To: design team
Subject: kick-off, children's English learning robot

We are starting a tabletop robot that teaches English to children aged 4 to 10. It talks, listens, shows lessons on a 7-inch touch screen that serves as its face, and drives about on the table. It should look like a friendly character, not a tablet on a stand. Our customer is an educational toy company that sells through large retail chains. The chains reopen the price every year, so parts and assembly must leave room for savings. This is a mid-priced product: cost matters in every piece, but it must not feel flimsy. Volume is 30,000 a year.

What it must do:
- Fit a shelf space 240 mm wide, 200 mm deep and 330 mm high, and weigh at most 1.2 kg.
- Run 4 hours on a charge at an average of 4 W, and charge from a 5 V, 2 A USB supply.
- Drive at 0.12 m/s or more, turn on the spot, and climb a 5 degree slope in either direction.
- Not drive off a table.
- Stay standing when a child touches any point of the picture with 1.5 N.
- Let the child aim the screen by hand at least 40 degrees to either side. It must stay there under that same touch.
- See the child's face, and also a picture book lying on the table in front of it.
- Hear from both sides, speak clearly, and connect by Wi-Fi.

What it must survive:
- A 50 N push or pull on any outside part. Children will lift it by whatever sticks out.
- A fall of 0.75 m from a table.
- Toy safety tests to EN 71-1 and ISO 8124-1. No battery may be reachable without a tool, and no hair or fingers may reach moving parts inside the robot.

The customer wants a second colour version later, without new tooling.

# The design

**What decides the layout**

The hard requirement is the touch. A 7-inch landscape picture is 154 x 86 mm, and on a character with a body and feet its middle ends up about 230 mm above the table. A child pushes there on something that may weigh no more than 1.2 kg. So I settle the supports first.

I aim for 1.0 kg and keep the weight about over the neck axis, with the battery on the body's floor. The face leans back 12 degrees toward a seated child. Its middle is 233 mm up and 27 mm ahead of the neck; the top of the picture is about 276 mm up.

A three-point base is the cheapest: two driven wheels in front and one castor behind. I give it all the room in the brief, with supports 74 mm ahead and behind and the front wheels 80 mm out. With the head turned 45 degrees, the push goes across the slanting edge between castor and wheel, which is only 35 mm from the weight. It tips at 9.8 N x 35 / 248 mm = 1.4 N. That fails.

Four points win. Each foot has a driven wheel 56 mm behind the neck axis and a free roller 55.5 mm ahead of it, with a track of 112 mm. At the top of the picture, pushed square to the glass with the head straight, it holds 9.8 x 56 / 255 = 2.2 N. Turning the head helps, since the push then runs toward a corner. The wheels are behind because a touch loads them and they keep their grip. The feet are 174 mm long.

**Driving, and stopping at the edge**

Two wheels driven separately steer and turn on the spot, while the toe rollers skid sideways. A 5 degree slope needs 0.85 N, plus about 0.5 N of rolling drag: 1.35 N, or 0.011 N m at each 32 mm tyre.

A size 130 brushed motor gives 0.0007 N m at 9,500 rpm. Four spur stages, 3.6 x 3 x 3 x 3 = 97.2 to 1, bring that to 98 rpm and 0.16 m/s. At 66% efficiency each wheel gets 0.045 N m, four times the need. Grip sets the real limit: half the weight on the tyres at a friction of 0.5 gives 2.4 N. Backing up the slope shifts weight to the rollers and leaves about 1.9 N, still enough.

I consider bought metal gearmotors. They save assembly, but leave us with a bought price every year. Three identical moulded cluster gears a side need one tool, so at 60,000 gearboxes a year I mould the gears in acetal. The clusters run on 2 mm steel pins.

All shafts lie in the parting plane of a two-piece ABS case, so the train is laid in, greased and covered. The closed case also keeps hair out of the gears. The 3 mm steel axle runs in plain 3.15 mm bores on both sides of the tyre. There is no slip clutch. A held wheel sees about 0.17 N m, which the last gear must stand, so its teeth are 4 mm wide where the clusters' large gears have 2 mm. That is 19 N on a tooth and about 30 MPa at its root, half the yield of acetal.

An infrared sensor in each toe looks down 14 mm ahead of the roller. At 0.16 m/s that leaves 88 ms to stop. With none behind, the tyres drop off first in reverse, and the robot settles on its soles with its weight still some 40 mm inside the edge. But standing like that it tips at 9.8 N x 40 / 258 mm = 1.5 N, which is just the touch it has to take, and it needs a hand to get its tyres back on.

So each heel has a sensor too. Its board must clear the gear case, which puts it 23.5 mm behind the axle and makes the heel 10 mm longer than the toe. That leaves 147 ms. Braked with the tyres' 2.4 N, the robot stops in 1.0 kg x 0.16² / (2 x 2.4 N) = 5 mm. Braking forward takes weight off the tyres: with the weight about 130 mm up they keep 9.8 N x 55.5 / (111.5 + 0.5 x 130) = 3.1 N and brake with 1.5 N, so the robot needs 8.5 mm of its 14 mm. Lightly loaded on the level, though, the motors near 13,000 rpm. That means 0.22 m/s and 16 mm, so the drive controller must cap the speed at 0.16 m/s. The flat of the sole ends 27 mm behind the axle and still clears the start of a 5 degree slope, which rises 2.4 mm there against the sole's 3 mm.

**A neck that a hand can turn**

A motor in the neck would add a drive that the brief doesn't ask for. Friction is enough, but it must hold against a touch at the picture's side: 1.5 N x 77 mm = 0.12 N m.

A hollow PC-ABS spigot under the head turns in the collar. A retainer with four screws squeezes a 30 N wave washer against an acetal slip washer. With greased faces at a friction of 0.15, 30 N x 0.15 x (17 + 16 mm) gives 0.15 N m. Dogs stop the head at 45 degrees each way. The twelve-wire harness is 4.5 mm thick, passes a 14.6 mm bore and is tied to a post on each side of the joint, so the plugs don't feel the turning.

**The head**

One toughened touch glass covers the whole face, and black tape behind it frames the picture. Broken glass can cut a child, so a clear film, 0.2 mm thick and bonded over the whole front, is there to hold the splinters. The rim stands 0.3 mm proud of the film, so that in a flat fall it lands first. A slim 162 x 95 x 3 mm panel lies behind the rim's ledge, pressed on by a lattice frame through foam. The main board screws to the back of that frame.

One camera looks out above the picture. The other sits in the chin and looks 43 degrees below horizontal. From 164 mm up its axis meets the table about 130 mm ahead of the toes, where a book lies. A microphone sits in each ear cap. The 40 mm loudspeaker faces backward, since glass and button take up the front.

**Shells, colour and process**

At 30,000 a year, ABS injection moulding suits the shells. Walls are mostly 2 to 2.3 mm. The body splits into front and rear: a left and right split would run its seam through the button and the speaker grille. The arms cover part of the side seam.

Head rim, collar, arms, button and soles are separate pieces and carry the trim colour. A second version needs other granules in the same tools.

Thread-forming screws hold nearly everything, 2.6 x 8 mm in the shells and 2 x 7 mm mostly for the boards, without inserts. That makes 75 screws, which is slow to assemble. I accept it because the robot can be opened for repair and the battery stays behind a tool. Screw time is the first thing to attack in later price rounds.

**Power**

One 18650 cell gives 9.6 Wh. At 85% conversion and 4 W that lasts 2 hours, so I use two in parallel: 19.2 Wh x 0.85 / 4 W = 4.1 hours. A charger with a power path runs the robot first and gives the pack the rest. The motor bridges sleep while the robot is plugged in. Each motor has a resettable fuse.

**Putting it together**

Each foot is finished first: gearbox, roller and both edge boards on the sole, leads up through the ankle, upper screwed on. The head is closed next, and collar, washers and retainer go on from below. The front shell then takes button, arms, feet, battery, body board and head, all from behind except the arms, which go on from the side. The speaker goes in the rear shell. Its leads have a loop, so that both halves can lie side by side while they are plugged in. Six screws close the body. For a new battery they come out, then the leads, the harness tie and the battery clamp's two screws.

**Check against the brief**

- Size: met, 214 x 174 x 297 mm, and about 183 mm deep with the head turned.
- Mass: met on an estimate of 1.0 kg, to be weighed.
- Running time: 4.1 hours by calculation, to be tested. The margin is 2% on an assumed efficiency, so the pack needs cells above 2.6 Ah. Both motors at rated load draw 2 x 0.43 A x 3.7 V = 3.2 W, so constant driving shortens it.
- USB charging: designed for 5 V, 2 A; charger and converter need a bench test.
- Speed: met, 0.16 m/s. Slope: met by calculation.
- Turning on the spot: to be tested. At a friction of 0.2 the skidding rollers resist with 4.9 N x 0.2 x 111.5 mm = 0.11 N m, and the tyres' grip gives only 2.4 N x 56 mm = 0.13 N m. If the rollers stick, the toes need balls instead.
- Table edge: to be tested, above all at a slant. By calculation, and only with the speed capped at 0.16 m/s, the robot stops in 8.5 mm forward and 5 mm in reverse, and the sensors give it 14 mm and 23.5 mm. The heel sensors cost two more boards with their wires.
- Touch: met, 2.2 N at the worst point, provided the weight lies where I estimate. A harder, held press tips it.
- Aiming: met, 45 degrees each way. Holding the aim under a touch is to be tested: the friction margin is 0.15 against 0.12 N m, and grease and wear will move it. Below a friction of 0.12 the head slips, which greased acetal can reach, so the wave washer must be stiffer.
- Seeing, hearing, speech and Wi-Fi: provided for, to be tested.
- 50 N on outside parts: to be tested. The arms worry me most, each held by one screw through a tongue 1.1 mm thick. Its strength under a pull at the arm's end must be worked out before tooling. A pull over 30 N also lifts the head by up to 1.4 mm, until the wave washer is flat.
- Fall: to be tested. It is 7.4 J, and 0.3 mm of rim protects the glass only in a flat fall. If the glass breaks, the film must hold every splinter, and the same trial has to show that.
- Toy safety: not met yet, and to be tested. The battery is behind screws, but hair can pass the 1 mm gap beside each tyre and reach its turning hub, so the well needs a guard. Heat in the head, with five slots at the back, belongs in the same trial.
- Second colour: met.
- Cost: not costed. Parts and assembly have to be priced before release.

design.py (build123d, millimetres) builds the pieces and their assembly, and ends with product, the parts list, where each made piece names the folder of its shop programs. Its other words: bodies: what moves as one, the first standing still; joins: how the copies of a body hold; joints: a tree, each at 0 in the pose drawn; holds_by: the pair that keeps a setting, or hand, or load; stops: copies that meet at the end of a range; couples: gears, screws, belts and cables; followers: pushed along until they touch; rolls: how it runs on the floor; cables: drawn only; order: each copy with the way it comes from, and how far; show: about six seconds of the product at work; along: threaded on before the wire is fixed; in_place: wound, tied or threaded where it sits; yearly: how many are made in a year; spec: the ratings, loads, sizes and flows of such a product; drives: what moves each axis. Part 1 of 3:

FILE: design.py
"""Children's English learning robot: a 7-inch tablet head on an egg-shaped body, with a driven wheel in each foot."""

import math
from functools import cache

from build123d import *


# Mouldings and their screws
WALL = 2.3  # head and body shells
RIB = 1.2
DRAFT = 0.6  # ribs, bosses and bores
TONGUE_IN, REBATE_IN, TONGUE_H, REBATE_H = 1.2, 1.1, 1.5, 1.7  # half-lap at the seams, measured in from the skin
SHELL_SCREW = (2.6, 8, 4.9, 2.2)  # thread, length, head across, head high
BOARD_SCREW = (2, 7, 3.8, 1.7)
PILOT, CLEAR, BOSS = 2.1, 3, 5.2  # for shell screws
BOARD_PILOT, BOARD_CLEAR, BOARD_BOSS = 1.6, 2.2, 4.2  # for board screws
WELL, WELL_WALL, SEAT = 5.6, 1.3, 2.2  # a sunk screw's bore, its wall, and the floor under the head
SPOT_D, SPOT_DEEP = 5.5, 0.6  # a square seat in a drafted lug, which the end of its boss enters
BOARD_T = 1.2
FOAM_T, FOAM_GAP = 2, 1.35  # pads free and squeezed

# Head: x across, y up the face, z out of the glass. An oval is (half width, up, down, fullness).
LEAN = 12
FACE_AT = (0, -27, 233)
GLASS, GLASS_T, GLASS_GAP = (97.3, 61.8, 61.8, 2.7), 1.1, 0.3
TAPE_T = 0.5
LIT, LIT_Y = (154.2, 85.9), 1
FILM_T = 0.2  # over the glass, to hold its splinters
RIM_PROUD = FILM_T + 0.3  # the rim meets the floor before film and glass do
RIM_FRONT, HEAD_OVAL = (99, 63.5, 63.8, 2.72), (103.3, 67.8, 73, 2.62)
RIM_ROOM = (99.7, 64.2, 66.4, 2.7)  # behind the ledge
RIM_DEEP, HEAD_DEEP, HEAD_FULL, HEAD_DRAFT = 14, 90, 2.9, 2
LEDGE_FRONT, LEDGE_BACK = -GLASS_T - TAPE_T, -3.4
DISPLAY, DISPLAY_Y = (162, 95, 3), -0.8  # slim-bezel 7-inch panel
TOUCH_NOTCH, TOUCH_AT = (14, 12), (7, -47)  # in the ledge, under the tape: the touch panel's flat cable passes the display
HEAD_SCREWS = [(s * x, y) for x, y in ((42, 54.5), (89, -22), (42, -58)) for s in (-1, 1)]
HEAD_BOSS_Z = -18
VENT, VENT_PITCH, VENTS = (34, 2), 5, 5
FRAME, FRAME_T, FRAME_RIB = (164, 97), 1.6, 6
FRAME_CELLS, FRAME_WINDOW = (5, 3), (24, 22)
FRAME_PITCH = [(size - 2 * FRAME_T + RIB) / count for size, count in zip(FRAME, FRAME_CELLS)]
FRAME_SCREWS = [(s * 60, DISPLAY_Y + t * 52.6) for s in (-1, 1) for t in (-1, 1)]
FRAME_FRONT = LEDGE_BACK - DISPLAY[2] - FOAM_GAP
FRAME_EAR_T = 1.8
FRAME_BOSS_Z = FRAME_FRONT - FRAME_RIB + FRAME_EAR_T
PAD, PAD_Y = (150, 5), 44.6
CAMERA, CAMERA_T, BARREL, BARREL_H, CAMERA_LENS = 6.5, 2.5, 5.2, 1.7, 3  # 2-megapixel module
TOP_CAMERA_Y, TOP_CAMERA_HOLE = 53.5, 4.5
CHIN_AT, CHIN_DIP = (0, -69.5, -4.5), 55  # the reading camera looks down at a book
CHIN_WINDOW, CHIN_WINDOW_T, CHIN_SINK, CHIN_APERTURE = 6.5, 0.5, 1, 3.4
CHIN_TAPE_T = 0.3
CHIN_SEAT = 4.3
ANTENNA, ANTENNA_AT = (26, 8, 0.2), (-22, 54)
EAR_D, EAR_H, EAR_WALL = 43, 7, 1.6
EAR_AT, EAR_TURN = (97.6, 0, -39), 13.5
EAR_SCREW_Y = 11
MIC_D, MIC_H, MIC_PORT = 6, 2.7, 1.5  # electret capsule 6 x 2.7
BOOT_D, BOOT_H, BOOT_FLOOR, EAR_TUBE, EAR_TUBE_IN = 8, 4, 1, 10.4, 2

# Neck
NECK_TOP, NECK_SEAM, NECK_D, NECK_RIM, NECK_LAND = 157.5, 0.3, 59, 32.6, 0.9
NECK_BEAD, NECK_BEAD_H = 1.2, 2.3  # a rounded ring under the flare; the groove between them is a crease
COLLAR_TOP, COLLAR_T, COLLAR_DIP, COLLAR_R = 152, 2, 143.6, 69  # the collar's lower edge is an arc that dips in front
COLLAR_FRONT, SHUT_OFF = 39, 3  # the arc holds this far from the seam, and leans so that the mould's halves part cleanly
SPIGOT_D, SPIGOT_WALL, SPIGOT_PLAY = 28.6, 1.8, 0.3
BEARING_D, BEARING_END = 34, 140
CABLE_BORE, NECK_SCREW_R = 14.6, 10.3
RETAINER_ANGLES, NECK_ANGLES = (45, 135, 225, 315), (225, 270, 315)  # the head's screws stand in front, where a driver passes its roof
NECK_PEGS, PEG_D = [(19, 0), (-18, 6)], 6
NECK_RIB_X, NECK_RIB_H = 12, 6  # on the head's floor
NECK_RANGE = 45
DOG_R, DOG_WALL, COLLAR_DOG_H, SPIGOT_DOG_H = (19, 26.2), 1.8, 2.8, 3.2  # two dogs on each stop the head
SLIP_D, SLIP_T = 36, 1.2
WAVE_OD, WAVE_ID, WAVE_T, WAVE_HIGH = 34.6, 29, 0.3, 1.7  # wave washer for a 6202 bearing; greased, its 30 N hold the head with 0.15 N m
SPIGOT_END = BEARING_END - SLIP_T - WAVE_HIGH
RETAINER_D, RETAINER_RIM = 37, 4.5
COLLAR_SCREW_X, COLLAR_SCREW_Z, COLLAR_LUG_Y, LUG_T = 22, (141, 134), -15.5, 2.2
HARNESS_D, TIE = 4.5, (2.5, 1)  # twelve wires in a sleeve, and the band of a cable tie
POST, POST_EYE, POST_PAST, POST_RIB = (7, 2.2), 3.2, 4, 3  # the harness is tied through the eye of a post on each side of the neck
HEAD_TIE_AT, BODY_TIE_AT = (-2.9, 10.8, 169), (2.9, 14, 81)  # the eyes

# Body. Rows of the egg: z, half width, half depth
EGG = [(21.5, 37, 31), (23.5, 45, 38.5), (27, 53, 46), (33, 59.5, 52), (45, 65, 56.8), (64, 66.3, 58), (86, 65, 57.3), (101, 62.4, 55.8),
       (114, 59.3, 53.3), (125, 55.5, 50.2), (133, 51.3, 46.7), (141, 44.8, 41.7), (148, 36.2, 34.8), (152, 29.7, 29.7), (154, 25.5, 26)]
EGG_PAST = 2.5  # each half is widest this far beyond the seam, which gives it draft
BELLY_Z, BELLY_DRAFT = 23, 2.2
BLEND = [(0, 16.5, 19.2), (8, 16.6, 19.3), (32, 18.2, 23.9)]  # the belly dips to each foot: y from the seam, x and z of the lower edge
BLEND_LEAN = 15
BODY_SCREWS, BODY_SEAT_Y = [(s * x, z) for x, z in ((42.5, 130), (55.5, 81), (57.5, 59)) for s in (-1, 1)], -7
BUTTON_Z, BUTTON_D, RING_D, BUTTON_PLAY = 98, 27, 30.4, 0.4
RING_PROUD, CAP_PROUD, CAP_WALL, CAP_FACE = 0.6, 0.3, 1.5, 2
RING_DRAFT = 2.5  # the bore widens inward, so that the cap can rock when it is pressed at its edge
BUTTON_Y, BUTTON_SCREW_X, RING_EAR, RING_EAR_T = -41.4, 21, 7, 1.2  # the ring's back
BUTTON_PLATE, BUTTON_PLATE_T, BUTTON_RIB_H, BUTTON_RIB_Y = (51, 33), 1.6, 3, (-11, -5.5, 5.5, 11)
LAMP_AT, LAMP_WINDOW = (7.5, -2), 5
SWITCH_H, SWITCH_TRAVEL = 5, 1  # tactile switch 6 x 6 x 5, whose soft plunger closes it at half its travel
CAP_GAP, CAP_STROKE, CAP_LIFT = 0.1, 0.9, 2  # over the switch, from the stem's shoulders to the plate, and under the skirt
STEM, STEM_TIP, STEM_T, STEM_END, STEM_HOLE = 6.5, 2.8, 1.1, -2.1, 4.2  # a cross
CAP_KEYS = {a: 5 if a == 90 else 3 for a in range(30, 360, 60)}  # angle and width: one is wide, so that it fits one way
CAP_KEY_T, CAP_KEY_OUT, CAP_KEY_PLAY = 1.6, 2.1, 1.2
ARM, ARM_H, ARM_WALL = (15, 27, 27, 2.3), 8.8, 2.2  # width
ARM_BAND, ARM_STEP = 2.6, 0.6  # a plain band round its edge
ARM_AT, ARM_LEAN = (62.7, 0, 100.5), 12.5
ARM_SEAT, ARM_SEAT_DEEP = (0.2, 2.2), 6.3  # a raised rim of the body: outside and inside, in from the arm's edge
ARM_TONGUE, ARM_TONGUE_T, ARM_TONGUE_X, ARM_RIB_IN = 18, 1, -6, 3
ARM_SCREW_IN, ARM_TONGUE_PAST = 9.2, 4.5
SPEAKER_Z, SPEAKER_Y = 100, 40
SPEAKER_W, SPEAKER_PITCH, SPEAKER_FLANGE, SPEAKER_CARD = 40, 33, 0.8, 1.2  # 40 mm frame speaker
GASKET = (40.6, 34.6)
GRILLE_R, GRILLE_SLOT, GRILLE_PITCH, GRILLE_SLOTS = 16.5, 2.4, 4.4, 7
PACK = (37.4, 68, 18.8)  # two 18650 cells side by side in a sleeve
PACK_PAD = (18, 30)  # double-sided foam between pack and clamp
CLAMP_WALL, CLAMP_PLAY, CLAMP_DEEP = 1.7, 0.4, 10
CLAMP_SCREW = (10, 53)
FORK_AT, FORK, FORK_MOUTH = (25, 40), (1.8, 11), 6  # forks for the body board's corners, with flared mouths
PORT, PORT_Z, PORT_Y, PORT_FLOOR = (37, 12), 61, 54.4, 1.5  # recess for the charging socket
SCOOP, SCOOP_X, PLUG_LIP = (12, 4), 3, (10, 2.5, 1.4)  # over the recess, for a fingernail, which hooks under a lip of the plug
PLUG_PLAY, PLUG_BEAD = 0.1, 0.15  # the soft plug's sides are clear, and its bead is tight
USB_X, USB_MOUTH = 9, (8.6, 3.6)  # micro-USB B
TETHER_AT, TETHER, TETHER_L, TETHER_HEAD = (-9.5, 63.4), (4, 2.4), 17, (12, 4)  # a strap with a T-head
KEYHOLE_Z = 57.8  # the T-head goes in here, and the board's edge then shuts that way

# Boards, in their own coordinates
MAIN_BOARD, MAIN_SHIFT, MAIN_HOLES, MAIN_Z = (120, 70), -7, [(s * 48, t * 29) for s in (-1, 1) for t in (-1, 1)], -17
MAIN_AT = {"harness": (-39, 6, 90), "right mic": (-38, 27, 0), "left mic": (38, 27, 0), "display": (-4, -29.5, 0), "touch": (-24, -29.5, 0),
           "chin camera": (16, -29.5, 0), "top camera": (47.5, 6, 90), "antenna": (24, -6, 0)}  # x, y, turn
BODY_BOARD_Z = 58
BODY_BOARD = [(32, -16), (32, 43), (19, 52.5), (-19, 52.5), (-32, 43), (-32, -16)]
BODY_HOLES = [(s * 15.5, y) for s in (-1, 1) for y in (3, 30)]
BODY_SLOT, BODY_SLOT_AT = (9, 7.4), (BODY_TIE_AT[0], BODY_TIE_AT[1] - 1.2)  # passes the harness's post
BODY_AT = {"harness": (4, 22, 0), "battery": (-6, -11, 0), "button": (7, -11, 0), "left motor": (-27.5, -8, 90), "right motor": (27.5, -8, 90), "speaker": (-27.5, 34, 90),
           "left edge": (-25.5, 14, 0), "right edge": (18.5, -11, 0), "left heel edge": (-25.5, 23, 0), "right heel edge": (25.5, 14, 180)}
BUTTON_BOARD, BUTTON_HOLES, BUTTON_SOCKET_Y = (34, 26), [(s * 13, 0) for s in (-1, 1)], -8
EDGE_BOARD, EDGE_HOLES, EDGE_SOCKET_X = (38, 9), [(s * 15.7, 0) for s in (-1, 1)], 8.2
PH_PITCH, PH_ENDS, PH_H, PH_WALL = 2, 3.9, 6, 0.5  # JST PH and PHD

# Feet: x from the middle of the foot
FOOT_X = 56
FOOT, FOOT_FULL, HEEL_FULL, FOOT_DRAFT = (39.5, 92, 82, (3.6, 3.2)), 2.3, 2.4, 3  # heel and toe
FOOT_TOP, FOOT_WALL, FOOT_GAP, NOTCH_FLARE = 44, 2, 0.3, 0.4
SOLE_Z, SOLE_TOP, SOLE_T, SOLE_ROUND = 3, 6.5, 1.8, 9
SOLE_LIP = (2.4, 3.5, 2)  # outside and inside, in from the edge, and height
TOE_STRIP = (30.5, 26.5, 3)  # half width below and above, height
SOLE_SCREWS, SOLE_BOSS_Z = [(s * x, y) for x, y in ((28.5, 52), (23, -51)) for s in (-1, 1)], 13
ANKLE_SCREWS, ANKLE_Z, ANKLE_Y = (-23, -10), 52, -27
ANKLE_HOLE, ANKLE_HOLE_AT = 10, (-20, -7)  # passes the plugs of motor and edge sensors, one by one
REST_AT, REST, REST_RAMP, REST_LEAD = (-16.5, 24, 47), (8, 1.6), 5, 7  # a ramp in the rear shell bears on a rib of each foot
WHEEL_Y = 56
TYRE_D, TYRE_W, TYRE_CROWN = 32, 22, 25
WHEEL_D, TYRE_BORE = 24, 23.4  # the tyre is stretched on, and grows by 0.3 in radius
ROLLER_Y, ROLLER_D, ROLLER_W, ROLLER_CROWN, ROLLER_PIN = -55.5, 16, 13, 17, 20
# A sensor in each toe finds the table's edge ahead of the roller, and one in each heel finds it behind the tyre.
EDGE_Y, EDGE_Z, EDGE_SENSOR = (-69.5, 79.5), 11.2, (10.2, 5.8, 7)  # TCRT5000
PIN_D, PIN_PLAY, END_PLAY = 2, 0.15, 0.2

# Gearbox: origin in the middle of the wheel, all shafts in the plane z = 0
MODULE, PRESSURE, SHIFT, BACKLASH = 0.5, 20, 0.3, 0.1
MOTOR_TEETH, PINION_TEETH, WHEEL_TEETH = 10, 12, 36
STAGE_RATIO, MOTOR_RATIO = WHEEL_TEETH / PINION_TEETH, WHEEL_TEETH / MOTOR_TEETH
CENTRES = MODULE * (PINION_TEETH + WHEEL_TEETH) / 2
PINION_W, GEAR_W, HUB_D, HUB_W, STAGGER = 4.5, 2, 5, 0.3, 2.8
CLUSTER_L = PINION_W + GEAR_W + HUB_W
GEAR_PIN, GEAR_PIN_MID = 12, 4.1  # its length, and its middle from the pinion's end
DISH_D, DISH_DEEP = 14, 0.6  # in the cluster gear's web; the gate lies in it
AXLE_GEAR_X, AXLE_GEAR_W = 15, 4
CLUSTERS = [(14.9 + k * STAGGER, -(k + 1) * CENTRES) for k in range(3)]  # x of the pinion's end and y, from the wheel to the motor
MOTOR_AT = (19.1, CLUSTERS[-1][1] - MODULE * (MOTOR_TEETH + WHEEL_TEETH) / 2)
MOTOR_D, MOTOR_FLATS, MOTOR_L, MOTOR_CAP, MOTOR_BOSS, MOTOR_SHAFT, MOTOR_SHAFT_L, MOTOR_TABS = 20.1, 15.1, 25, 5, 6.1, 2, 9, 3  # size 130
MOTOR_PINION_W, MOTOR_PINION_PRESS = 3.8, 0.03
AXLE_D, AXLE_FROM, AXLE_PRESS, AXLE_CHAMFER = 3, -14, 0.04, 0.3
WHEEL_HUB, WHEEL_HUB_W, WHEEL_SEAT, WHEEL_RIM, WHEEL_CREST = 6.4, 23.4, 12, 1.6, 0.15
CASE_WALL, CASE_END, CASE_FLANGE, GEAR_ROOM, WHEEL_ROOM = 1.35, 1.6, 1.4, 9.75, 17
CASE_SCREWS, CASE_PEGS = [(-7, -27), (24.5, 5), (25.5, -57)], [(8, -27), (-11, -21.8)]

ON_FLOOR, HANGING = (Align.CENTER, Align.CENTER, Align.MIN), (Align.CENTER, Align.CENTER, Align.MAX)
FAR = 300


def sin(degrees):
    return math.sin(math.radians(degrees))


def cos(degrees):
    return math.cos(math.radians(degrees))


def tan(degrees):
    return math.tan(math.radians(degrees))


# Frames. A screw's seat lies on the end of its boss, with z toward the head.
HEAD = Plane(FACE_AT, (1, 0, 0), (0, -cos(LEAN), sin(LEAN))).location
NECK_IN_HEAD = HEAD.inverse() * Pos(0, 0, NECK_TOP)
EARS = [Plane((s * EAR_AT[0], *EAR_AT[1:]), (-sin(EAR_TURN), 0, -s * cos(EAR_TURN)), (s * cos(EAR_TURN), 0, -sin(EAR_TURN))).location for s in (1, -1)]
CHIN = Pos(CHIN_AT) * Rot(CHIN_DIP, 0, 0)
FLIP, REARWARD, FORWARD, ACROSS = Rot(0, 180, 0), Rot(-90, 0, 0), Rot(90, 0, 0), Plane.YZ.location
ARM_PLACE = Pos(ARM_AT) * Rot(0, -ARM_LEAN, 0) * ACROSS
ARMS = [ARM_PLACE, Rot(0, 0, 180) * ARM_PLACE * Rot(0, 0, 180)]  # on either side the tongue lies ahead of the seam
ARM_GRIP = ARM_TONGUE_T + 2 * ARM_TONGUE_PAST * tan(DRAFT)
ARM_SCREW = (ARM_PLACE * Pos(ARM_TONGUE_X - ARM_GRIP / 2, 0, -ARM_SCREW_IN)).position
ARM_HOLE = Pos(ARM_TONGUE_X - ARM_GRIP / 2, 0, (CLEAR - SHELL_SCREW[0]) / 2 - ARM_SCREW_IN) * ACROSS  # its play lies outward, so that the screw keeps the arm on its seat
SPEAKER = Pos(0, SPEAKER_Y - SPEAKER_FLANGE, SPEAKER_Z) * REARWARD
BUTTON = Pos(0, BUTTON_Y, BUTTON_Z) * FORWARD
SWITCH_Z = STEM_END - CAP_GAP - SWITCH_H
LAMPS = [(s * LAMP_AT[0], LAMP_AT[1]) for s in (-1, 1)]
CLAMP_FRONT = -PACK[1] / 2 - CLAMP_PLAY - CLAMP_WALL
PACK_Z = BELLY_Z + WALL + (PACK[1] / 2 - 1) * tan(BELLY_DRAFT)  # its ends ride up the sloping floor of each shell
PACK_TOP = PACK_Z + PACK[2]
CLAMP_UNDER = PACK_TOP + FOAM_GAP
AXLE_Z = TYRE_D / 2
USB_Z = BODY_BOARD_Z + BOARD_T + 1.3


def polar(r, degrees):
    return r * cos(degrees), r * sin(degrees)


def from_behind(x, y, z):
    return Pos(x, y, z) * REARWARD


HEAD_SEATS = [Pos(x, y, HEAD_BOSS_Z) * FLIP for x, y in HEAD_SCREWS]
FRAME_SEATS = [Pos(x, y, FRAME_BOSS_Z) * FLIP for x, y in FRAME_SCREWS]
RETAINER_SCREWS, NECK_SCREWS = ([polar(NECK_SCREW_R, a) for a in angles] for angles in (RETAINER_ANGLES, NECK_ANGLES))
BODY_SEATS = [from_behind(x, BODY_SEAT_Y, z) for x, z in BODY_SCREWS]
COLLAR_GRIPS = [(s * COLLAR_SCREW_X, z, LUG_T - 2 * (COLLAR_SCREW_Z[0] - z) * tan(DRAFT)) for z in COLLAR_SCREW_Z for s in (-1, 1)]  # x, z, and the drafted lug's thickness
COLLAR_SEATS = [from_behind(x, COLLAR_LUG_Y + (LUG_T - grip) / 2, z) for x, z, grip in COLLAR_GRIPS]
HEAD_TIE, BODY_TIE = Pos(HEAD_TIE_AT), Pos(BODY_TIE_AT) * Rot(0, 0, 180)
ARM_SEATS = [from_behind(s * ARM_SCREW.X, ARM_SCREW.Y, ARM_SCREW.Z) for s in (1, -1)]
ANKLE_SEATS = [from_behind(s * (FOOT_X + x), ANKLE_Y + SPOT_DEEP, ANKLE_Z) for s in (-1, 1) for x in ANKLE_SCREWS]
LUG_SEATS = [from_behind(x, ANKLE_Y + SPOT_DEEP, ANKLE_Z) for x in ANKLE_SCREWS]
CLAMP_SEATS = [from_behind(s * CLAMP_SCREW[0], CLAMP_FRONT + SPOT_DEEP, CLAMP_SCREW[1]) for s in (-1, 1)]
BUTTON_SEATS = [from_behind(s * BUTTON_SCREW_X, BUTTON_Y - RING_EAR_T, BUTTON_Z) for s in (-1, 1)]
SPEAKER_SEATS = [Pos(s * SPEAKER_PITCH / 2, SPEAKER_Y, SPEAKER_Z + t * SPEAKER_PITCH / 2) * FORWARD for s in (-1, 1) for t in (-1, 1)]
SOLE_SEATS = [Pos(x, y, SOLE_BOSS_Z) * FLIP for x, y in SOLE_SCREWS]


# Skins


def oval(half, up, down, full, z=0, count=32):
    """A closed outline at height z. full: 2 is an ellipse, 3 has full corners; (up, down) if they differ."""
    above, below = full if isinstance(full, tuple) else (full, full)
    points = []
    for k in range(count):
        c, s = polar(1, 360 * k / count + 45)
        n = above if s > 0 else below
        r = (abs(c) ** n + abs(s) ** n) ** (-1 / n)
        points.append(Vector(half * r * c, (up if s > 0 else down) * r * s, z))
    return Wire([Edge.make_spline(points, periodic=True, parameters=list(range(count + 1)))])


def inset(plan, by):
    return *(size - by for size in plan[:3]), plan[3]


def dome(plan, base, top, full, draft, wall=0, start=0, steps=14, back=1):
    """A dome on the oval plan from z = base to top, or its room, one wall further in. A negative start runs on past the base; with back over 1 it is fuller toward +y."""
    sections, way = [], math.copysign(1, top - base)
    for k in range(steps + 1):
        c, s = polar(1, start + (83 - start) * k / steps)
        r = (c**full + max(s, 0) ** full) ** (-1 / full)
        rise = r * s * (abs(top - base) - wall)
        shares = r * c, 1 - max(1 - r * c, 0) ** back, r * c
        sections.append(oval(*((size - wall - rise * tan(draft)) * share for size, share in zip(plan, shares)), plan[3], base + way * rise))
    return Solid.make_loft(sections)


def tapered(plan, *levels):
    """A solid through the plan at each (inset, z)."""
    return Solid.make_loft([oval(*inset(plan, by), z) for by, z in levels], ruled=True)


def flare(first, z0, last, z1, start, end=86, steps=8):
    """From one oval to a larger one along an elliptic arc, between two of its angles."""
    sections = []
    for k in range(steps + 1):
        angle = start + (end - start) * k / steps
        out, along = (sin(angle) - sin(start)) / (sin(end) - sin(start)), (cos(start) - cos(angle)) / (cos(start) - cos(end))
        sizes = [a + (b - a) * out for a, b in zip(first[:3], last[:3])]
        full = first[3] if first[3] == last[3] else first[3] + (last[3] - first[3]) * out
        sections.append(oval(*sizes, full, z0 + (z1 - z0) * along))
    return Solid.make_loft(sections)


def beyond(place):
    """All that lies on the +z side of a place."""
    return Solid.make_box(2 * FAR, 2 * FAR, FAR, Plane((-FAR, -FAR, 0))).moved(place)


@cache
def rim_skin(wall=0):
    return flare(inset(RIM_FRONT, wall), RIM_PROUD - wall, inset(HEAD_OVAL, wall), -RIM_DEEP, 20)


@cache
def head_skin(wall=0):
    """The back of the head, with a flat for the neck; inside it is flat behind the ears too."""
    flats = [NECK_IN_HEAD * Pos(0, 0, wall) * FLIP, *(ear * Pos(0, 0, -wall) for ear in EARS if wall)]
    return dome(HEAD_OVAL, -RIM_DEEP, -HEAD_DEEP, HEAD_FULL, HEAD_DRAFT, wall, -3 if wall else 0).cut(*map(beyond, flats))


@cache
def egg(wall=0, side=0, steps=30):
    """The body's skin, one wall further in: for the front half (side -1), the rear half (1), or the collar (0)."""
    profile, sections = Edge.make_spline([Vector(row) for row in EGG]), []
    for k in range(steps + 1):
        (z, half, deep), slope = profile @ (k / steps), profile % (k / steps)
        inward = Vector((slope.Y + slope.Z) / 2, -slope.X).normalized() * wall
        deep += inward.Y + abs(side) * EGG_PAST
        sections.append(oval(half + inward.Y, deep, deep, 2, z + inward.X, 24).moved(Pos(0, -side * EGG_PAST)))
    return Solid.make_loft(sections).cut(beyond(Pos(0, 0, BELLY_Z + wall) * Rot(180 + side * BELLY_DRAFT, 0, 0)))


@cache
def foot_skin(wall=0):
    return dome(FOOT, SOLE_TOP, FOOT_TOP, FOOT_FULL, FOOT_DRAFT, wall, -3 if wall else 0, back=HEEL_FULL)


@cache
def arm_skin(wall=0):
    return dome(inset(ARM, ARM_STEP), 0, ARM_H, 2.4, 3, wall, -4 if wall else 0)


def collar_edge():
    """The double cone on which the collar's lower edge lies; it is widest at the body's seam."""
    r = lambda y: COLLAR_R + (COLLAR_FRONT - abs(y)) * tan(SHUT_OFF)
    outline = [(0, -COLLAR_R, 0), *((0, y, r(y)) for y in (-COLLAR_R, 0, COLLAR_R)), (0, COLLAR_R, 0)]
    return Solid.revolve(Face(Wire.make_polygon(outline)), 360, Axis.Y).moved(Pos(0, 0, COLLAR_DIP + COLLAR_R))


def collar_notch(side):
    """What the collar takes out of a body half, and out of the tongue that reaches past the seam."""
    r, length = COLLAR_R + 0.1 + (COLLAR_FRONT + REBATE_H) * tan(SHUT_OFF), COLLAR_R
    return Solid.make_cone(r, r - length * tan(SHUT_OFF), length, Plane((0, -side * REBATE_H, COLLAR_DIP + COLLAR_R), (0, 0, 1), (0, side, 0)))


def toe_strip(play=0):
    below, above, high = TOE_STRIP
    run = (below - above) / high
    corners = [(below + play + run, SOLE_TOP - 1), (above + play, SOLE_TOP + high + play)]
    outline = Wire.make_polygon([(x, -FOOT[2] - 1, z) for x, z in corners + [(-x, z) for x, z in corners[::-1]]])
    return Solid.extrude(Face(outline), (0, FOOT[2] / 2, 0))


# Moulding features, added to the part being built. Each hangs from its place, toward -z, and thickens toward its root.


def boss(d, length, mode=Mode.ADD):
    Cone(d / 2 + length * tan(DRAFT), d / 2, length, align=HANGING, mode=mode)


def blade(width, thick, length, mode=Mode.ADD):
    grow = length * tan(DRAFT)
    Wedge(width, length, thick, -grow, -grow, width + grow, thick + grow, rotation=(-90, 0, 0), align=(Align.CENTER, Align.MIN, Align.CENTER), mode=mode)


def gusset(tip, run, length):
    """A rib that widens toward +y, by run at its root."""
    grow = length * tan(DRAFT)
    root = Wire.make_rect(RIB + 2 * grow, tip + run + 2 * grow, Plane((0, run / 2, -length)))
    add(Solid.make_loft([Wire.make_rect(RIB, tip), root], ruled=True))


def bore(d, depth):
    Cylinder(d / 2, depth, align=HANGING, mode=Mode.SUBTRACT)


def pilot(d, depth):
    """A drafted hole for a thread-forming screw, as deep as asked or as its core pin can reach."""
    depth = min(depth, 10.5 * d)
    Cone(d / 2 - depth * tan(DRAFT), d / 2, depth, align=HANGING, mode=Mode.SUBTRACT)


def spot_faced(seats):
    """Screw holes through a lug, each with a square seat that locates it on its boss."""
    with Locations(*seats):
        Cylinder(CLEAR / 2, 3 * LUG_T, mode=Mode.SUBTRACT)
        bore(SPOT_D, 2 * SPOT_DEEP)


def tie_post(place, length):
    """A post whose eye lies at the place, so far over its root."""
    with Locations(place * Pos(0, 0, POST_PAST)):
        blade(*POST, length + POST_PAST)
    with Locations(place * FORWARD):
        Cylinder(POST_EYE / 2, 2 * POST[1], mode=Mode.SUBTRACT)


def slanted_hole(place, d, z0, z1, draw, at=(0, 0)):
    """A hole of size d at z0 of a place; toward z1 it opens on one side, so that a side core can leave along draw."""
    way = Plane(place).to_local_coords(place.position + Vector(draw))
    shift = Vector(way.X, way.Y) * ((z1 - z0) / way.Z / 2)
    ends = ((d / 2, Vector(*at, z0)), (d / 2 + shift.length + abs(z1 - z0) * tan(1), Vector(*at, z1) + shift))
    return Solid.make_loft([Wire.make_circle(r, Plane(centre)) for r, centre in ends]).moved(place)


def reach(room, seat, r=0):
    """How far it is from a seat down to the wall of the room, at the nearest and the farthest point of a circle."""
    rays = [Axis((seat * Pos(*polar(r, a))).position, -seat.z_axis.direction) for a in range(0, 360, 60)]
    lengths = [min((d for p, _ in room.find_intersection_points(ray) if (d := (p - ray.position).dot(ray.direction)) > 0), default=0) for ray in rays]
    return min(lengths), max(lengths)


def screw_bosses(room, seats, d=BOSS):
    for seat in seats:
        with Locations(seat):
            boss(d, reach(room, seat, d / 2 + 0.5)[1] + WALL)


def pilot_holes(room, seats, d=PILOT):
    """Each hole is cored down to the wall."""
    for seat in seats:
        with Locations(seat):
            pilot(d, reach(room, seat, d / 2)[0] + 0.4)


def well_bore(seat, grow=0):
    """The room for a screw's head and driver, from its floor out through the shell."""
    return Solid.make_cone(WELL / 2 + grow, WELL / 2 + grow + 80 * tan(DRAFT), 80).moved(seat * Pos(0, 0, SEAT - grow))


def screw_wells(room, seats):
    for seat in seats:
        with Locations(seat * FLIP):
            boss(WELL + 2 * WELL_WALL, reach(room, seat * FLIP, WELL / 2 + WELL_WALL + 1)[1] + WALL)


def open_wells(seats):
    add([well_bore(seat) for seat in seats], mode=Mode.SUBTRACT)
    with Locations(*seats):
        Cylinder(CLEAR / 2, 3 * SEAT, mode=Mode.SUBTRACT)


def plate(plan, z0, z1, mode=Mode.ADD):
    extrude(Face(oval(*plan, z0)), abs(z1 - z0), dir=(0, 0, z1 - z0), mode=mode)


def turned(points, mode=Mode.ADD):
    """Revolves an outline of (r, z) about z."""
    revolve(Face(Wire.make_polygon([(r, 0, z) for r, z in points])), Axis.Z, mode=mode)


# Head


def chin_seat(out=2):
    """What a side core leaves free for the chin window: its recess, and the camera's aperture."""
    down = (0, -1, 0)  # the recess opens a little on its lower side
    return slanted_hole(CHIN, CHIN_WINDOW + 0.2, -CHIN_SINK, out, down) + slanted_hole(CHIN, CHIN_APERTURE, BARREL_H - CHIN_SEAT - 0.2, -CHIN_SINK, down)


def make_head_rim():
    ledge, (wide, high, deep) = Plane.XY.offset(LEDGE_BACK), DISPLAY
    with BuildPart() as rim:
        add(rim_skin())
        plate(inset(HEAD_OVAL, TONGUE_IN), -RIM_DEEP, -RIM_DEEP - TONGUE_H)
        add(flare(RIM_ROOM, LEDGE_BACK, inset(HEAD_OVAL, WALL - 0.1), -RIM_DEEP - REBATE_H, 40), mode=Mode.SUBTRACT)
        plate(inset(GLASS, -GLASS_GAP), LEDGE_FRONT, 1, Mode.SUBTRACT)
        with BuildPart(mode=Mode.PRIVATE) as chin:  # sloping ledges and cheeks for the reading camera
            with Locations(*(CHIN * Pos(s * (BARREL + 0.2 + RIB) / 2, 0, -CHIN_SEAT) * FLIP for s in (-1, 1))):
                blade(RIB, 4 * CAMERA, CHIN_SEAT)
            with Locations(*(Pos(s * (CAMERA + 0.5 + RIB) / 2, CHIN_AT[1] + 2, -RIM_DEEP + 4) * FLIP for s in (-1, 1))):
                blade(RIB, 1.5 * CAMERA, RIM_DEEP - 4 + LEDGE_BACK + 0.5)
            add(rim_skin(1), mode=Mode.INTERSECT)
            split(bisect_by=ledge.offset(0.6), keep=Keep.BOTTOM)
        add(chin.part)
        add(chin_seat(), mode=Mode.SUBTRACT)
        with BuildSketch(ledge):  # fences round the display and the top camera
            with Locations((0, DISPLAY_Y)):
                with GridLocations(wide + 0.4 + RIB, 0, 2, 1):
                    Rectangle(RIB, 24)
                with GridLocations(wide / 3.5, high + 0.4 + RIB, 2, 2):
                    Rectangle(14, RIB)
            with Locations((0, TOP_CAMERA_Y)):
                Rectangle(CAMERA + 0.2 + 2 * RIB, CAMERA + 0.2 + 2 * RIB)
                Rectangle(CAMERA + 0.2, CAMERA + 0.2, mode=Mode.SUBTRACT)
        extrude(amount=-deep + 0.4)
        for seats, top in ((HEAD_SEATS, HEAD_BOSS_Z), (FRAME_SEATS, FRAME_BOSS_Z)):
            with Locations(*seats):
                boss(BOSS, LEDGE_BACK - top)
                pilot(PILOT, LEDGE_BACK - top + 0.3)
        with BuildSketch(ledge):
            with Locations((0, LIT_Y)):
                RectangleRounded(LIT[0] + 2.4, LIT[1] + 2.4, 1)
            with Locations((0, TOP_CAMERA_Y)):
                Circle(BARREL / 2 + 0.1)
            with Locations(TOUCH_AT):
                RectangleRounded(*TOUCH_NOTCH, 1)
        extrude(amount=LEDGE_FRONT - LEDGE_BACK, mode=Mode.SUBTRACT)
    return rim.part


def ear_seat(ear, out=2 * EAR_H):
    """What a side core leaves free for one ear: its recess, and the holes for its tube and screw."""
    outward = (math.copysign(1, ear.position.X), 0, 0)
    holes = [slanted_hole(ear, d, -WALL, 0, outward, (0, y)) for d, y in ((EAR_TUBE + 0.2, 0), (BOARD_CLEAR, EAR_SCREW_Y))]
    return slanted_hole(ear, EAR_D + 0.4, 0, out, outward) + holes


def neck_holes():
    """The holes in the flat under the head: harness and its post, screws and pegs."""
    holes = [(CABLE_BORE, (0, 0)), (POST[0] + 2, HEAD_TIE_AT[:2]), *((CLEAR - 0.2, at) for at in NECK_SCREWS), *((PEG_D + 0.2, at) for at in NECK_PEGS)]
    return [slanted_hole(NECK_IN_HEAD, d, WALL, 0, (0, -1, 0), at) for d, at in holes]


def make_head_shell():
    room = head_skin(WALL)
    with BuildPart() as shell:
        add(head_skin())
        add(room, mode=Mode.SUBTRACT)
        plate(inset(HEAD_OVAL, REBATE_IN), -RIM_DEEP + 1, -RIM_DEEP - REBATE_H, Mode.SUBTRACT)
        with BuildPart(mode=Mode.PRIVATE) as fittings:
            with Locations(*((s * NECK_RIB_X, 8 - HEAD_OVAL[2], HEAD_BOSS_Z - 2) for s in (-1, 1))):  # ribs spread the pull of the neck's screws
                blade(RIB, 30, 2 * HEAD_DEEP / 3)
            add(beyond(NECK_IN_HEAD * Pos(0, 0, WALL + NECK_RIB_H)), mode=Mode.SUBTRACT)
            screw_wells(room, HEAD_SEATS)
            for x, y in HEAD_SCREWS:  # a web ties each well to the wall
                with Locations(Pos(x, y, HEAD_BOSS_Z - 2) * Rot(0, 0, 0 if abs(x) > abs(y) else 90) * Pos(math.copysign(8, max(x, y, key=abs)), 0)):
                    blade(16, RIB, HEAD_DEEP / 2)
            add(head_skin(WALL / 2), mode=Mode.INTERSECT)
        add(fittings.part)
        open_wells(HEAD_SEATS)
        add([*map(ear_seat, EARS), *neck_holes()], mode=Mode.SUBTRACT)
        with BuildSketch(Plane.XY.offset(-HEAD_DEEP - 1)):
            with GridLocations(0, VENT_PITCH, 1, VENTS):
                SlotOverall(*VENT)
        extrude(amount=3 * WALL, mode=Mode.SUBTRACT)
    return shell.part


def make_ear_cap():
    r, grow = EAR_D / 2, EAR_H * tan(DRAFT)
    inside = EAR_H - EAR_WALL
    with BuildPart() as ear:
        with BuildSketch(Plane.XZ):
            with BuildLine():
                for wall in (0, EAR_WALL):
                    Line((r - wall, 0), (r - wall - 0.1, 2))
                    Spline((r - wall - 0.1, 2), (r - 2 - wall / 2, EAR_H - 2 - wall * 0.8), (r / 2, EAR_H - 0.4 - wall), (BOOT_D / 2, EAR_H - wall), tangents=((-0.05, 1), (-1, 0)))
                    Line((BOOT_D / 2, EAR_H - wall), (MIC_PORT / 2, EAR_H - wall))
                Line((r, 0), (r - EAR_WALL, 0))
                Line((MIC_PORT / 2, EAR_H), (MIC_PORT / 2, inside))
            make_face()
        revolve(axis=Axis.Z)
        turned([(BOOT_D / 2 + grow, -EAR_TUBE_IN), (EAR_TUBE / 2 - grow, -EAR_TUBE_IN), (EAR_TUBE / 2, inside + 0.3), (BOOT_D / 2 - 0.05, inside + 0.3)])  # holds the microphone
        with Locations(Pos(0, EAR_SCREW_Y) * FLIP):
            boss(BOARD_BOSS, inside)
            pilot(BOARD_PILOT, inside - 0.1)
    return ear.part


def make_mic_boot():
    with BuildPart() as boot:
        Cylinder(BOOT_D / 2 + 0.1, BOOT_H, align=HANGING)
        with Locations((0, 0, -BOOT_FLOOR)):
            bore(MIC_D - 0.2, BOOT_H)
        bore(MIC_PORT + 0.5, BOOT_H)
    return boot.part


def make_face_tape():
    with BuildPart() as tape:
        with BuildSketch():
            add(Face(oval(*GLASS)))
            with Locations((0, LIT_Y)):
                RectangleRounded(*LIT, 0.5, mode=Mode.SUBTRACT)
            with Locations((0, TOP_CAMERA_Y)):
                Circle(TOP_CAMERA_HOLE / 2, mode=Mode.SUBTRACT)
        extrude(amount=TAPE_T)
    return tape.part


def make_chin_window():
    with BuildPart() as window:
        Cylinder(CHIN_WINDOW / 2, CHIN_WINDOW_T, align=ON_FLOOR)
    return window.part


def make_chin_tape():
    with BuildPart() as tape:
        Cylinder(CHIN_WINDOW / 2, CHIN_TAPE_T, align=ON_FLOOR)
        Cylinder(CHIN_APERTURE / 2, CHIN_TAPE_T, align=ON_FLOOR, mode=Mode.SUBTRACT)
    return tape.part


def make_display_pad():
    with BuildPart() as pad:
        with BuildSketch():
            RectangleRounded(*PAD, 1)
        extrude(amount=FOAM_T)
    return pad.part


def frame_ears():
    """The outline of the four ears, outside the frame's wall."""
    with BuildSketch() as ears:
        for x, y in FRAME_SCREWS:
            with Locations((x, y - math.copysign(3, y))):
                SlotCenterToCenter(6, 6.4, rotation=90)
        with Locations((0, DISPLAY_Y)):
            Rectangle(FRAME[0], FRAME[1] - RIB, mode=Mode.SUBTRACT)
    return ears.sketch


def make_display_frame():
    (columns, rows), (across, up), back = FRAME_CELLS, FRAME_PITCH, FRAME_FRONT - FRAME_RIB
    with BuildPart() as frame:
        with BuildSketch(Plane.XY.offset(FRAME_FRONT)):
            with Locations((0, DISPLAY_Y)):
                RectangleRounded(*FRAME, 3)
        extrude(amount=-FRAME_RIB, taper=DRAFT)
        with BuildSketch(Plane.XY.offset(back)):  # the cells between the ribs
            with Locations((0, DISPLAY_Y)):
                with GridLocations(across, up, columns, rows):
                    RectangleRounded(across - RIB, up - RIB, 1.5)
        extrude(amount=FRAME_RIB - FRAME_T, taper=DRAFT, mode=Mode.SUBTRACT)
        with BuildSketch(Plane.XY.offset(FRAME_FRONT)):
            with Locations((0, DISPLAY_Y)):
                with GridLocations(across, up, columns, rows):
                    RectangleRounded(*FRAME_WINDOW, 2)
        extrude(amount=-FRAME_T, mode=Mode.SUBTRACT)
        extrude(frame_ears().moved(Pos(0, 0, back)), FRAME_EAR_T, dir=(0, 0, 1))
        with Locations(*FRAME_SEATS):
            Cylinder(CLEAR / 2, 2 * FRAME_EAR_T, mode=Mode.SUBTRACT)
        with Locations(*(Pos(x, y, MAIN_Z) * FLIP for x, y in MAIN_HOLES)):
            boss(BOARD_BOSS, FRAME_FRONT - FRAME_T - MAIN_Z)
            pilot(BOARD_PILOT, FRAME_FRONT - FRAME_T - MAIN_Z)
    return frame.part


def bare_board(outline, holes, *slots):
    with BuildPart() as board:
        with BuildSketch():
            Polygon(*outline, align=None)
            with Locations(*holes):
                Circle(BOARD_CLEAR / 2, mode=Mode.SUBTRACT)
            for slot in slots:
                Polygon(*slot, align=None, mode=Mode.SUBTRACT)
        extrude(amount=BOARD_T)
    return board.part


def clipped(width, height, corner=2, at=(0, 0)):
    """A board's outline with its corners cut off."""
    quarter = [(width / 2, height / 2 - corner), (width / 2 - corner, height / 2)]
    half = quarter + [(-x, y) for x, y in quarter[::-1]]
    return [(at[0] + s * x, at[1] + s * y) for s in (1, -1) for x, y in half]


MAIN_OUTLINE, BODY_SLOT_OUTLINE, EDGE_OUTLINE = clipped(*MAIN_BOARD, at=(MAIN_SHIFT, 0)), clipped(*BODY_SLOT, 0.8, BODY_SLOT_AT), clipped(*EDGE_BOARD, 1.5)


def make_main_board():
    return bare_board(MAIN_OUTLINE, MAIN_HOLES)


def make_body_board():
    return bare_board(BODY_BOARD, BODY_HOLES, BODY_SLOT_OUTLINE)


def make_edge_board():
    return bare_board(EDGE_OUTLINE, EDGE_HOLES)


def make_button_board():
    return bare_board(clipped(*BUTTON_BOARD), BUTTON_HOLES)


# Neck


def spigot_r(z):
    """The spigot and the collar's bore narrow downward alike."""
    return SPIGOT_D / 2 + (z - BEARING_END) * tan(1)


def stop_dogs(plane, high):
    """Two hollow sectors on the plane's x axis. They meet a pair at right angles after the neck's range."""
    x, y = polar(2 * DOG_R[1], (90 - NECK_RANGE) / 2)
    with BuildPart() as dogs:
        for s in (-1, 1):
            with BuildSketch(plane) as plan:
                Circle(DOG_R[1])
                Circle(DOG_R[0], mode=Mode.SUBTRACT)
                Polygon((0, 0), (s * x, -s * y), (s * x, s * y), align=None, mode=Mode.INTERSECT)
            extrude(amount=high, taper=DRAFT)
            with BuildSketch(plane.offset(high)):
                add(plan.sketch_local)
                offset(amount=-DOG_WALL, kind=Kind.INTERSECTION)
            extrude(amount=-high, taper=DRAFT, mode=Mode.SUBTRACT)
    return dogs.part


def make_neck_spigot():
    under, seam, r = NECK_TOP - COLLAR_T, COLLAR_TOP + NECK_SEAM, NECK_D / 2
    shoulder, inner = BEARING_D / 2, SPIGOT_D / 2 - SPIGOT_WALL
    with BuildPart() as spigot:
        bead = [(r - NECK_BEAD * (1 - cos(a)), seam + NECK_BEAD * (1 - sin(a))) for a in (15, 45, 75)]
        skirt = r - NECK_BEAD - RIB
        turned([(CABLE_BORE / 2, NECK_TOP), (NECK_RIM, NECK_TOP), (NECK_RIM, NECK_TOP - NECK_LAND), (r + 0.05, seam + NECK_BEAD_H), *bead, (r - NECK_BEAD, seam), (skirt, seam), (skirt - 0.1, under),
                (shoulder + 0.6, under), (shoulder + 0.5, COLLAR_TOP), (shoulder - 0.9, COLLAR_TOP), (shoulder - 1, under),  # thrust ring
                (spigot_r(under), under), (spigot_r(SPIGOT_END + 0.5), SPIGOT_END + 0.5), (spigot_r(SPIGOT_END) - 0.4, SPIGOT_END),
                (inner, SPIGOT_END), (inner - (under - SPIGOT_END) * tan(DRAFT), under), (CABLE_BORE / 2, under)])
        with Locations(*(Pos(x, y, SPIGOT_END) * FLIP for x, y in {*RETAINER_SCREWS, *NECK_SCREWS})):
            boss(BOSS, under - SPIGOT_END)
        for at in {*RETAINER_SCREWS, *NECK_SCREWS}:
            with Locations(Pos(*at, SPIGOT_END) * FLIP):
                pilot(PILOT, (NECK_TOP - SPIGOT_END) / 2 if at in NECK_SCREWS else under - SPIGOT_END)
        with Locations(*((x, y, NECK_TOP) for x, y in NECK_SCREWS)):
            pilot(PILOT, (NECK_TOP - SPIGOT_END) / 2)
        with Locations(*((x, y, NECK_TOP) for x, y in NECK_PEGS)):
            Cone(PEG_D / 2, PEG_D / 2 - 0.2, WALL - 0.3, align=ON_FLOOR)
        tie_post(HEAD_TIE, HEAD_TIE_AT[2] - NECK_TOP)
        add(stop_dogs(Plane((0, 0, under), (0, 1, 0), (0, 0, -1)), SPIGOT_DOG_H))
    return spigot.part


def make_collar():
    under, lug_out, lug_end = COLLAR_TOP - COLLAR_T, COLLAR_SCREW_X + 4, COLLAR_SCREW_Z[1] - 3.5
    lug_tip, lug_long = LUG_T - 2 * (COLLAR_SCREW_Z[0] - lug_end) * tan(DRAFT), under + 0.5 - lug_end
    bore_r = lambda height: spigot_r(height) + SPIGOT_PLAY / 2
    with BuildPart() as collar:
        add(egg())
        split(bisect_by=Plane.XY.offset(COLLAR_TOP), keep=Keep.BOTTOM)
        add(collar_edge(), mode=Mode.INTERSECT)
        add(egg(COLLAR_T).cut(beyond(Pos(0, 0, under))), mode=Mode.SUBTRACT)
        with Locations((0, 0, BEARING_END)):
            Cone(BEARING_D / 2, BEARING_D / 2 + (under - BEARING_END) * tan(2), under - BEARING_END, align=ON_FLOOR)
        for s in (-1, 1):  # gusseted lugs for the front shell
            with Locations(Pos(s * (lug_out - 9), COLLAR_LUG_Y + LUG_T / 2, lug_end) * FLIP):
                blade(18, lug_tip, lug_long)
            with Locations(Pos(s * (lug_out - RIB / 2), COLLAR_LUG_Y + LUG_T / 2, lug_end) * FLIP):
                gusset(lug_tip, -2 * COLLAR_LUG_Y - LUG_T, lug_long)
        with BuildPart(mode=Mode.PRIVATE) as braces:  # from the bearing to the skirt
            with Locations(*(Rot(0, 0, a) * Pos(0, BEARING_D / 2 - 1, BEARING_END + 3) * FLIP for a in (-20, 20, 160, 200))):
                gusset(1.5, BEARING_D, under - BEARING_END - 2.5)
            add(egg(COLLAR_T / 2), mode=Mode.INTERSECT)
        add(braces.part)
        with Locations((0, 0, BEARING_END)):
            Cone(SLIP_D / 2 + 1.3, SLIP_D / 2 + 1, BEARING_END - lug_end, align=HANGING, mode=Mode.SUBTRACT)
        with Locations(*COLLAR_SEATS):
            Cylinder(CLEAR / 2, 3 * LUG_T, mode=Mode.SUBTRACT)
        turned([(0, BEARING_END), (bore_r(BEARING_END), BEARING_END), (bore_r(COLLAR_TOP - 0.5), COLLAR_TOP - 0.5), (bore_r(COLLAR_TOP) + 0.5, COLLAR_TOP), (0, COLLAR_TOP)], Mode.SUBTRACT)
        add(stop_dogs(Plane.XY.offset(COLLAR_TOP), COLLAR_DOG_H))
    return collar.part


def make_slip_washer():
    with BuildPart() as washer:
        Cylinder(SLIP_D / 2, SLIP_T, align=ON_FLOOR)
        Cylinder(WAVE_ID / 2, SLIP_T, align=ON_FLOOR, mode=Mode.SUBTRACT)
    return washer.part


def make_neck_retainer():
    r = RETAINER_D / 2
    with BuildPart() as retainer:
        turned([(CABLE_BORE / 2, 0), (r, 0), (r - 0.1, -RETAINER_RIM), (r - 1.6, -RETAINER_RIM), (r - 1.7, -SEAT), (CABLE_BORE / 2, -SEAT)])
        with Locations(*RETAINER_SCREWS):
            bore(CLEAR, SEAT)
    return retainer.part


# Body


def seam(side, past=0):
    """All that lies across the seam from the half on that side."""
    return beyond(Pos(0, -side * past) * Rot(side * 90, 0, 0))


def arm_seats():
    """Raised rims, on which the arms lie all round."""
    return [tapered(ARM, (ARM_SEAT[0] - 1.2, -ARM_SEAT_DEEP), (ARM_SEAT[0], 0)).moved(place) for place in ARMS]


def arm_openings(grow=0):
    """The arms' ribs and tongues pass through the seam here."""
    return [tapered(ARM, (ARM_SEAT[1] - grow, -ARM_SEAT_DEEP), (ARM_SEAT[1] - grow, 1)).moved(place) for place in ARMS]


def ankle_blends(side, grow=0):
    """The belly dips to meet the inner side of each foot."""
    top, blends = BELLY_Z + WALL, []
    for s in (-1, 1):
        corners = lambda x, z: [(x - grow, z - grow), (x + 7, z - grow), (x + 7, top), (x - grow - (top - z) * tan(BLEND_LEAN), top)]
        blends.append(Solid.make_loft([Wire.make_polygon([(s * u, side * y, v) for u, v in corners(x, z)]) for y, x, z in BLEND], ruled=True))
    return blends


def foot_notches(side, gap=FOOT_GAP):
    """Each is a little wider at the seam, for draft."""
    return [foot_skin(-gap).moved(Pos(s * (FOOT_X - NOTCH_FLARE), 0, NOTCH_FLARE) * Rot(-side * DRAFT, 0, -s * side * DRAFT)) for s in (-1, 1)]


def wall_webs(seats, side):
    """A web ties each boss or well to the side wall."""
    for seat in seats:
        x, y, z = seat.position
        with Locations(Pos(x + math.copysign(10, x), side * (max(side * y, 0) + 2.5), z) * Rot(side * 90, 0, 0)):
            blade(20, RIB, 32)

def make_body_front():
    room, seats = egg(WALL, -1), [*BODY_SEATS, *COLLAR_SEATS, *ARM_SEATS, *ANKLE_SEATS, *CLAMP_SEATS, *BUTTON_SEATS]
    with BuildPart() as front:
        add(egg(0, -1))
        add(arm_seats())
        add(seam(-1), mode=Mode.SUBTRACT)
        add(ankle_blends(-1))
        add(egg(TONGUE_IN, 1).cut(seam(1), seam(-1, TONGUE_H)))
        add(room, mode=Mode.SUBTRACT)
        with BuildPart(mode=Mode.PRIVATE) as fittings:
            screw_bosses(room, seats)
            wall_webs([*BODY_SEATS, *COLLAR_SEATS[:2], *ARM_SEATS, *ANKLE_SEATS], -1)
            for loaded, up in ((COLLAR_SEATS[:2], -1), (ANKLE_SEATS, 1)):  # upright webs take a pull on the head or a foot
                with Locations(*(Pos(0, -2.5, up * 9) * seat for seat in loaded)):
                    blade(RIB, 18, 36)
            with Locations(from_behind(0, CLAMP_FRONT - 2.5, CLAMP_SCREW[1])):  # crossed webs brace the battery's bosses
                blade(4 * CLAMP_SCREW[0], RIB, 24)
                with GridLocations(2 * CLAMP_SCREW[0], 0, 2, 1):
                    blade(RIB, 18, 24)
            add(egg(WALL / 2, -1), mode=Mode.INTERSECT)
        add(fittings.part)
        pilot_holes(room, seats)
        add([collar_notch(-1), *arm_openings(), *foot_notches(-1)], mode=Mode.SUBTRACT)
        with Locations(BUTTON * FLIP * Pos(0, 0, -8)):
            Cone(button_r(RING_D + 0.2, 20, RING_DRAFT), button_r(RING_D + 0.2, 8, RING_DRAFT), 12, align=HANGING, mode=Mode.SUBTRACT)
    return front.part


def port_recess(grow=0, deep=8):
    with BuildPart() as recess:
        for (wide, high), at, r in ((PORT, (0, 0), 3), ((SCOOP[0], 2 * SCOOP[1]), (SCOOP_X, -PORT[1] / 2), 2)):
            with BuildSketch(Plane(from_behind(0, PORT_Y - grow, PORT_Z))):
                with Locations(at):
                    RectangleRounded(wide + 2 * grow, high + 2 * grow, r + grow)
            extrude(amount=deep, taper=-1)
    return recess.part


def make_body_rear():
    room, ring_end = egg(WALL, 1), SPEAKER_Y + SPEAKER_CARD + FOAM_GAP
    ring, board_mid, (rest_x, rest_y, rest_z) = sum(GASKET) / 4, BODY_BOARD_Z + BOARD_T / 2, REST_AT
    jaw = [(0, FORK_MOUTH / 2), (4.5, BOARD_T / 2 + 0.25), (9, BOARD_T / 2 + 0.2)]
    with BuildPart() as rear:
        add(egg(0, 1))
        add(arm_seats())
        add(seam(1), mode=Mode.SUBTRACT)
        add(ankle_blends(1))
        add(egg(REBATE_IN, 1).cut(seam(-1, REBATE_H)), mode=Mode.SUBTRACT)
        add(room, mode=Mode.SUBTRACT)
        with BuildPart(mode=Mode.PRIVATE) as fittings:
            with Locations(*(Pos(s * FORK_AT[0], FORK_AT[1], board_mid) * FORWARD for s in (-1, 1))):  # forks gather the body board's rear corners
                blade(*FORK, 14)
            with BuildSketch(Plane.YZ):
                with Locations((FORK_AT[1], board_mid)):
                    Polygon(*((y, -z) for y, z in jaw), *jaw[::-1], align=None)
            extrude(amount=FORK_AT[0] + FORK[0], both=True, mode=Mode.SUBTRACT)
            with Locations(Pos(0, ring_end, SPEAKER_Z) * FORWARD):  # a ring seals the speaker to its grille
                boss(2 * ring + RIB, 16)
                Cone(ring - RIB / 2 - 16 * tan(DRAFT), ring - RIB / 2, 16, align=HANGING, mode=Mode.SUBTRACT)
            screw_wells(room, BODY_SEATS)
            wall_webs(BODY_SEATS, 1)
            screw_bosses(room, SPEAKER_SEATS)
            with Locations(*(from_behind(s * (FOOT_X + rest_x), rest_y + REST[1] / 2 - REST_LEAD, rest_z + REST_LEAD * tan(REST_RAMP) + REST[0] / 2) * FLIP for s in (-1, 1))):
                gusset(REST[0], 30 * (tan(REST_RAMP) - tan(DRAFT)), 30)
            add(port_recess(PORT_FLOOR, 5))
            add(egg(WALL / 2, 1), mode=Mode.INTERSECT)
        add(fittings.part)
        pilot_holes(room, SPEAKER_SEATS)
        open_wells(BODY_SEATS)
        add([collar_notch(1), *arm_openings(), *foot_notches(1), port_recess()], mode=Mode.SUBTRACT)
        with BuildSketch(Plane.XZ.offset(-PORT_Y)):
            with Locations((USB_X, USB_Z)):
                RectangleRounded(*USB_MOUTH, 0.8)
            with Locations((TETHER_AT[0], KEYHOLE_Z)):
                Rectangle(TETHER_HEAD[0] + 0.4, TETHER[1] + 0.4)
                Rectangle(TETHER[0] + 0.2, TETHER_AT[1] + TETHER[1] / 2 + 0.1 - KEYHOLE_Z, align=(Align.CENTER, Align.MIN))
        extrude(amount=PORT_FLOOR, mode=Mode.SUBTRACT)
        with BuildSketch(Plane.XZ.offset(-ring_end - 4)):
            for k in range(GRILLE_SLOTS):
                up = (k - GRILLE_SLOTS // 2) * GRILLE_PITCH
                with Locations((0, SPEAKER_Z + up)):
                    SlotOverall(2 * math.sqrt(GRILLE_R**2 - (abs(up) + GRILLE_SLOT / 4) ** 2), GRILLE_SLOT)
        extrude(amount=-14, mode=Mode.SUBTRACT)
    return rear.part


def chest(proud):
    """The chest's skin, standing proud by so much, in the button's frame."""
    return egg(-proud, -1).moved(BUTTON.inverse())


def button_r(d, z, draft=DRAFT):
    """Cap and ring are drafted: d holds at the chest."""
    return d / 2 + (15 - z) * tan(draft)


def key_slots():
    """The cap's keys run in these, and stop against their ends."""
    slot = lambda wide: Box(6, wide + CAP_KEY_PLAY, CAP_LIFT + CAP_KEY_T, align=ON_FLOOR, mode=Mode.PRIVATE)
    return [slot(wide).moved(Rot(0, 0, a) * Pos(RING_D / 2, 0)) for a, wide in CAP_KEYS.items()]


def make_button_ring():
    inner, tall, slots = BUTTON_D + BUTTON_PLAY, 20, key_slots()
    with BuildPart() as ring:
        Cone(button_r(RING_D, 0, RING_DRAFT), button_r(RING_D, tall, RING_DRAFT), tall, align=ON_FLOOR)
        add(chest(RING_PROUD), mode=Mode.INTERSECT)
        with BuildSketch():
            SlotCenterToCenter(2 * BUTTON_SCREW_X, RING_EAR)
            with GridLocations(2 * BUTTON_SCREW_X, 0, 2, 1):
                Circle(CLEAR / 2, mode=Mode.SUBTRACT)
        extrude(amount=RING_EAR_T)
        Cone(button_r(inner, 0, RING_DRAFT), button_r(inner, tall, RING_DRAFT), tall, align=ON_FLOOR, mode=Mode.SUBTRACT)
        add(slots, mode=Mode.SUBTRACT)
    return ring.part


def make_button_cap():
    inner, tall = BUTTON_D - 2 * CAP_WALL, 20
    with BuildPart() as cap:
        with Locations((0, 0, CAP_LIFT)):
            Cone(button_r(BUTTON_D, CAP_LIFT), button_r(BUTTON_D, tall), tall, align=ON_FLOOR)
        add(chest(CAP_PROUD), mode=Mode.INTERSECT)
        for a, wide in CAP_KEYS.items():
            with Locations(Rot(0, 0, a) * Pos(BUTTON_D / 2 + CAP_KEY_OUT / 4, 0, CAP_LIFT)):
                Box(1.5 * CAP_KEY_OUT, wide, CAP_KEY_T, align=ON_FLOOR)
        with BuildPart(mode=Mode.PRIVATE) as hollow:
            Cone(button_r(inner, 0), button_r(inner, tall), tall, align=ON_FLOOR)
            add(chest(CAP_PROUD - CAP_FACE), mode=Mode.INTERSECT)
        add(hollow.part, mode=Mode.SUBTRACT)
        with BuildPart(mode=Mode.PRIVATE) as stem:  # its tip bears on the switch, and its shoulders stop on the plate
            for wide, z in ((STEM_TIP, STEM_END), (STEM, CAP_STROKE)):
                with Locations(*(Pos(0, 0, z) * Rot(0, 180, a) for a in (0, 90))):
                    blade(wide, STEM_T + 2 * (z - STEM_END) * tan(DRAFT), tall if z > 0 else CAP_STROKE - z)
            add(chest(CAP_PROUD - CAP_FACE / 2), mode=Mode.INTERSECT)
        add(stem.part)
    return cap.part


def make_button_plate():
    """It takes a hard push on the cap past switch and board, into the shell's bosses."""
    with BuildPart() as backing:
        with BuildSketch():
            RectangleRounded(*BUTTON_PLATE, 4)
            Circle(STEM_HOLE / 2, mode=Mode.SUBTRACT)
            with GridLocations(2 * BUTTON_SCREW_X, 0, 2, 1):
                Circle(CLEAR / 2, mode=Mode.SUBTRACT)
            with Locations(*LAMPS):
                Circle(LAMP_WINDOW / 2, mode=Mode.SUBTRACT)
        extrude(amount=-BUTTON_PLATE_T)
        with Locations(*(Pos(0, y, -BUTTON_PLATE_T - BUTTON_RIB_H) * FLIP for y in BUTTON_RIB_Y)):
            blade(BUTTON_PLATE[0] - 1, RIB, BUTTON_RIB_H)
        with Locations(*(Pos(x, y, SWITCH_Z) * FLIP for x, y in BUTTON_HOLES)):
            boss(BOARD_BOSS, -SWITCH_Z - BUTTON_PLATE_T)
            pilot(BOARD_PILOT, -SWITCH_Z - BUTTON_PLATE_T / 2)
    return backing.part
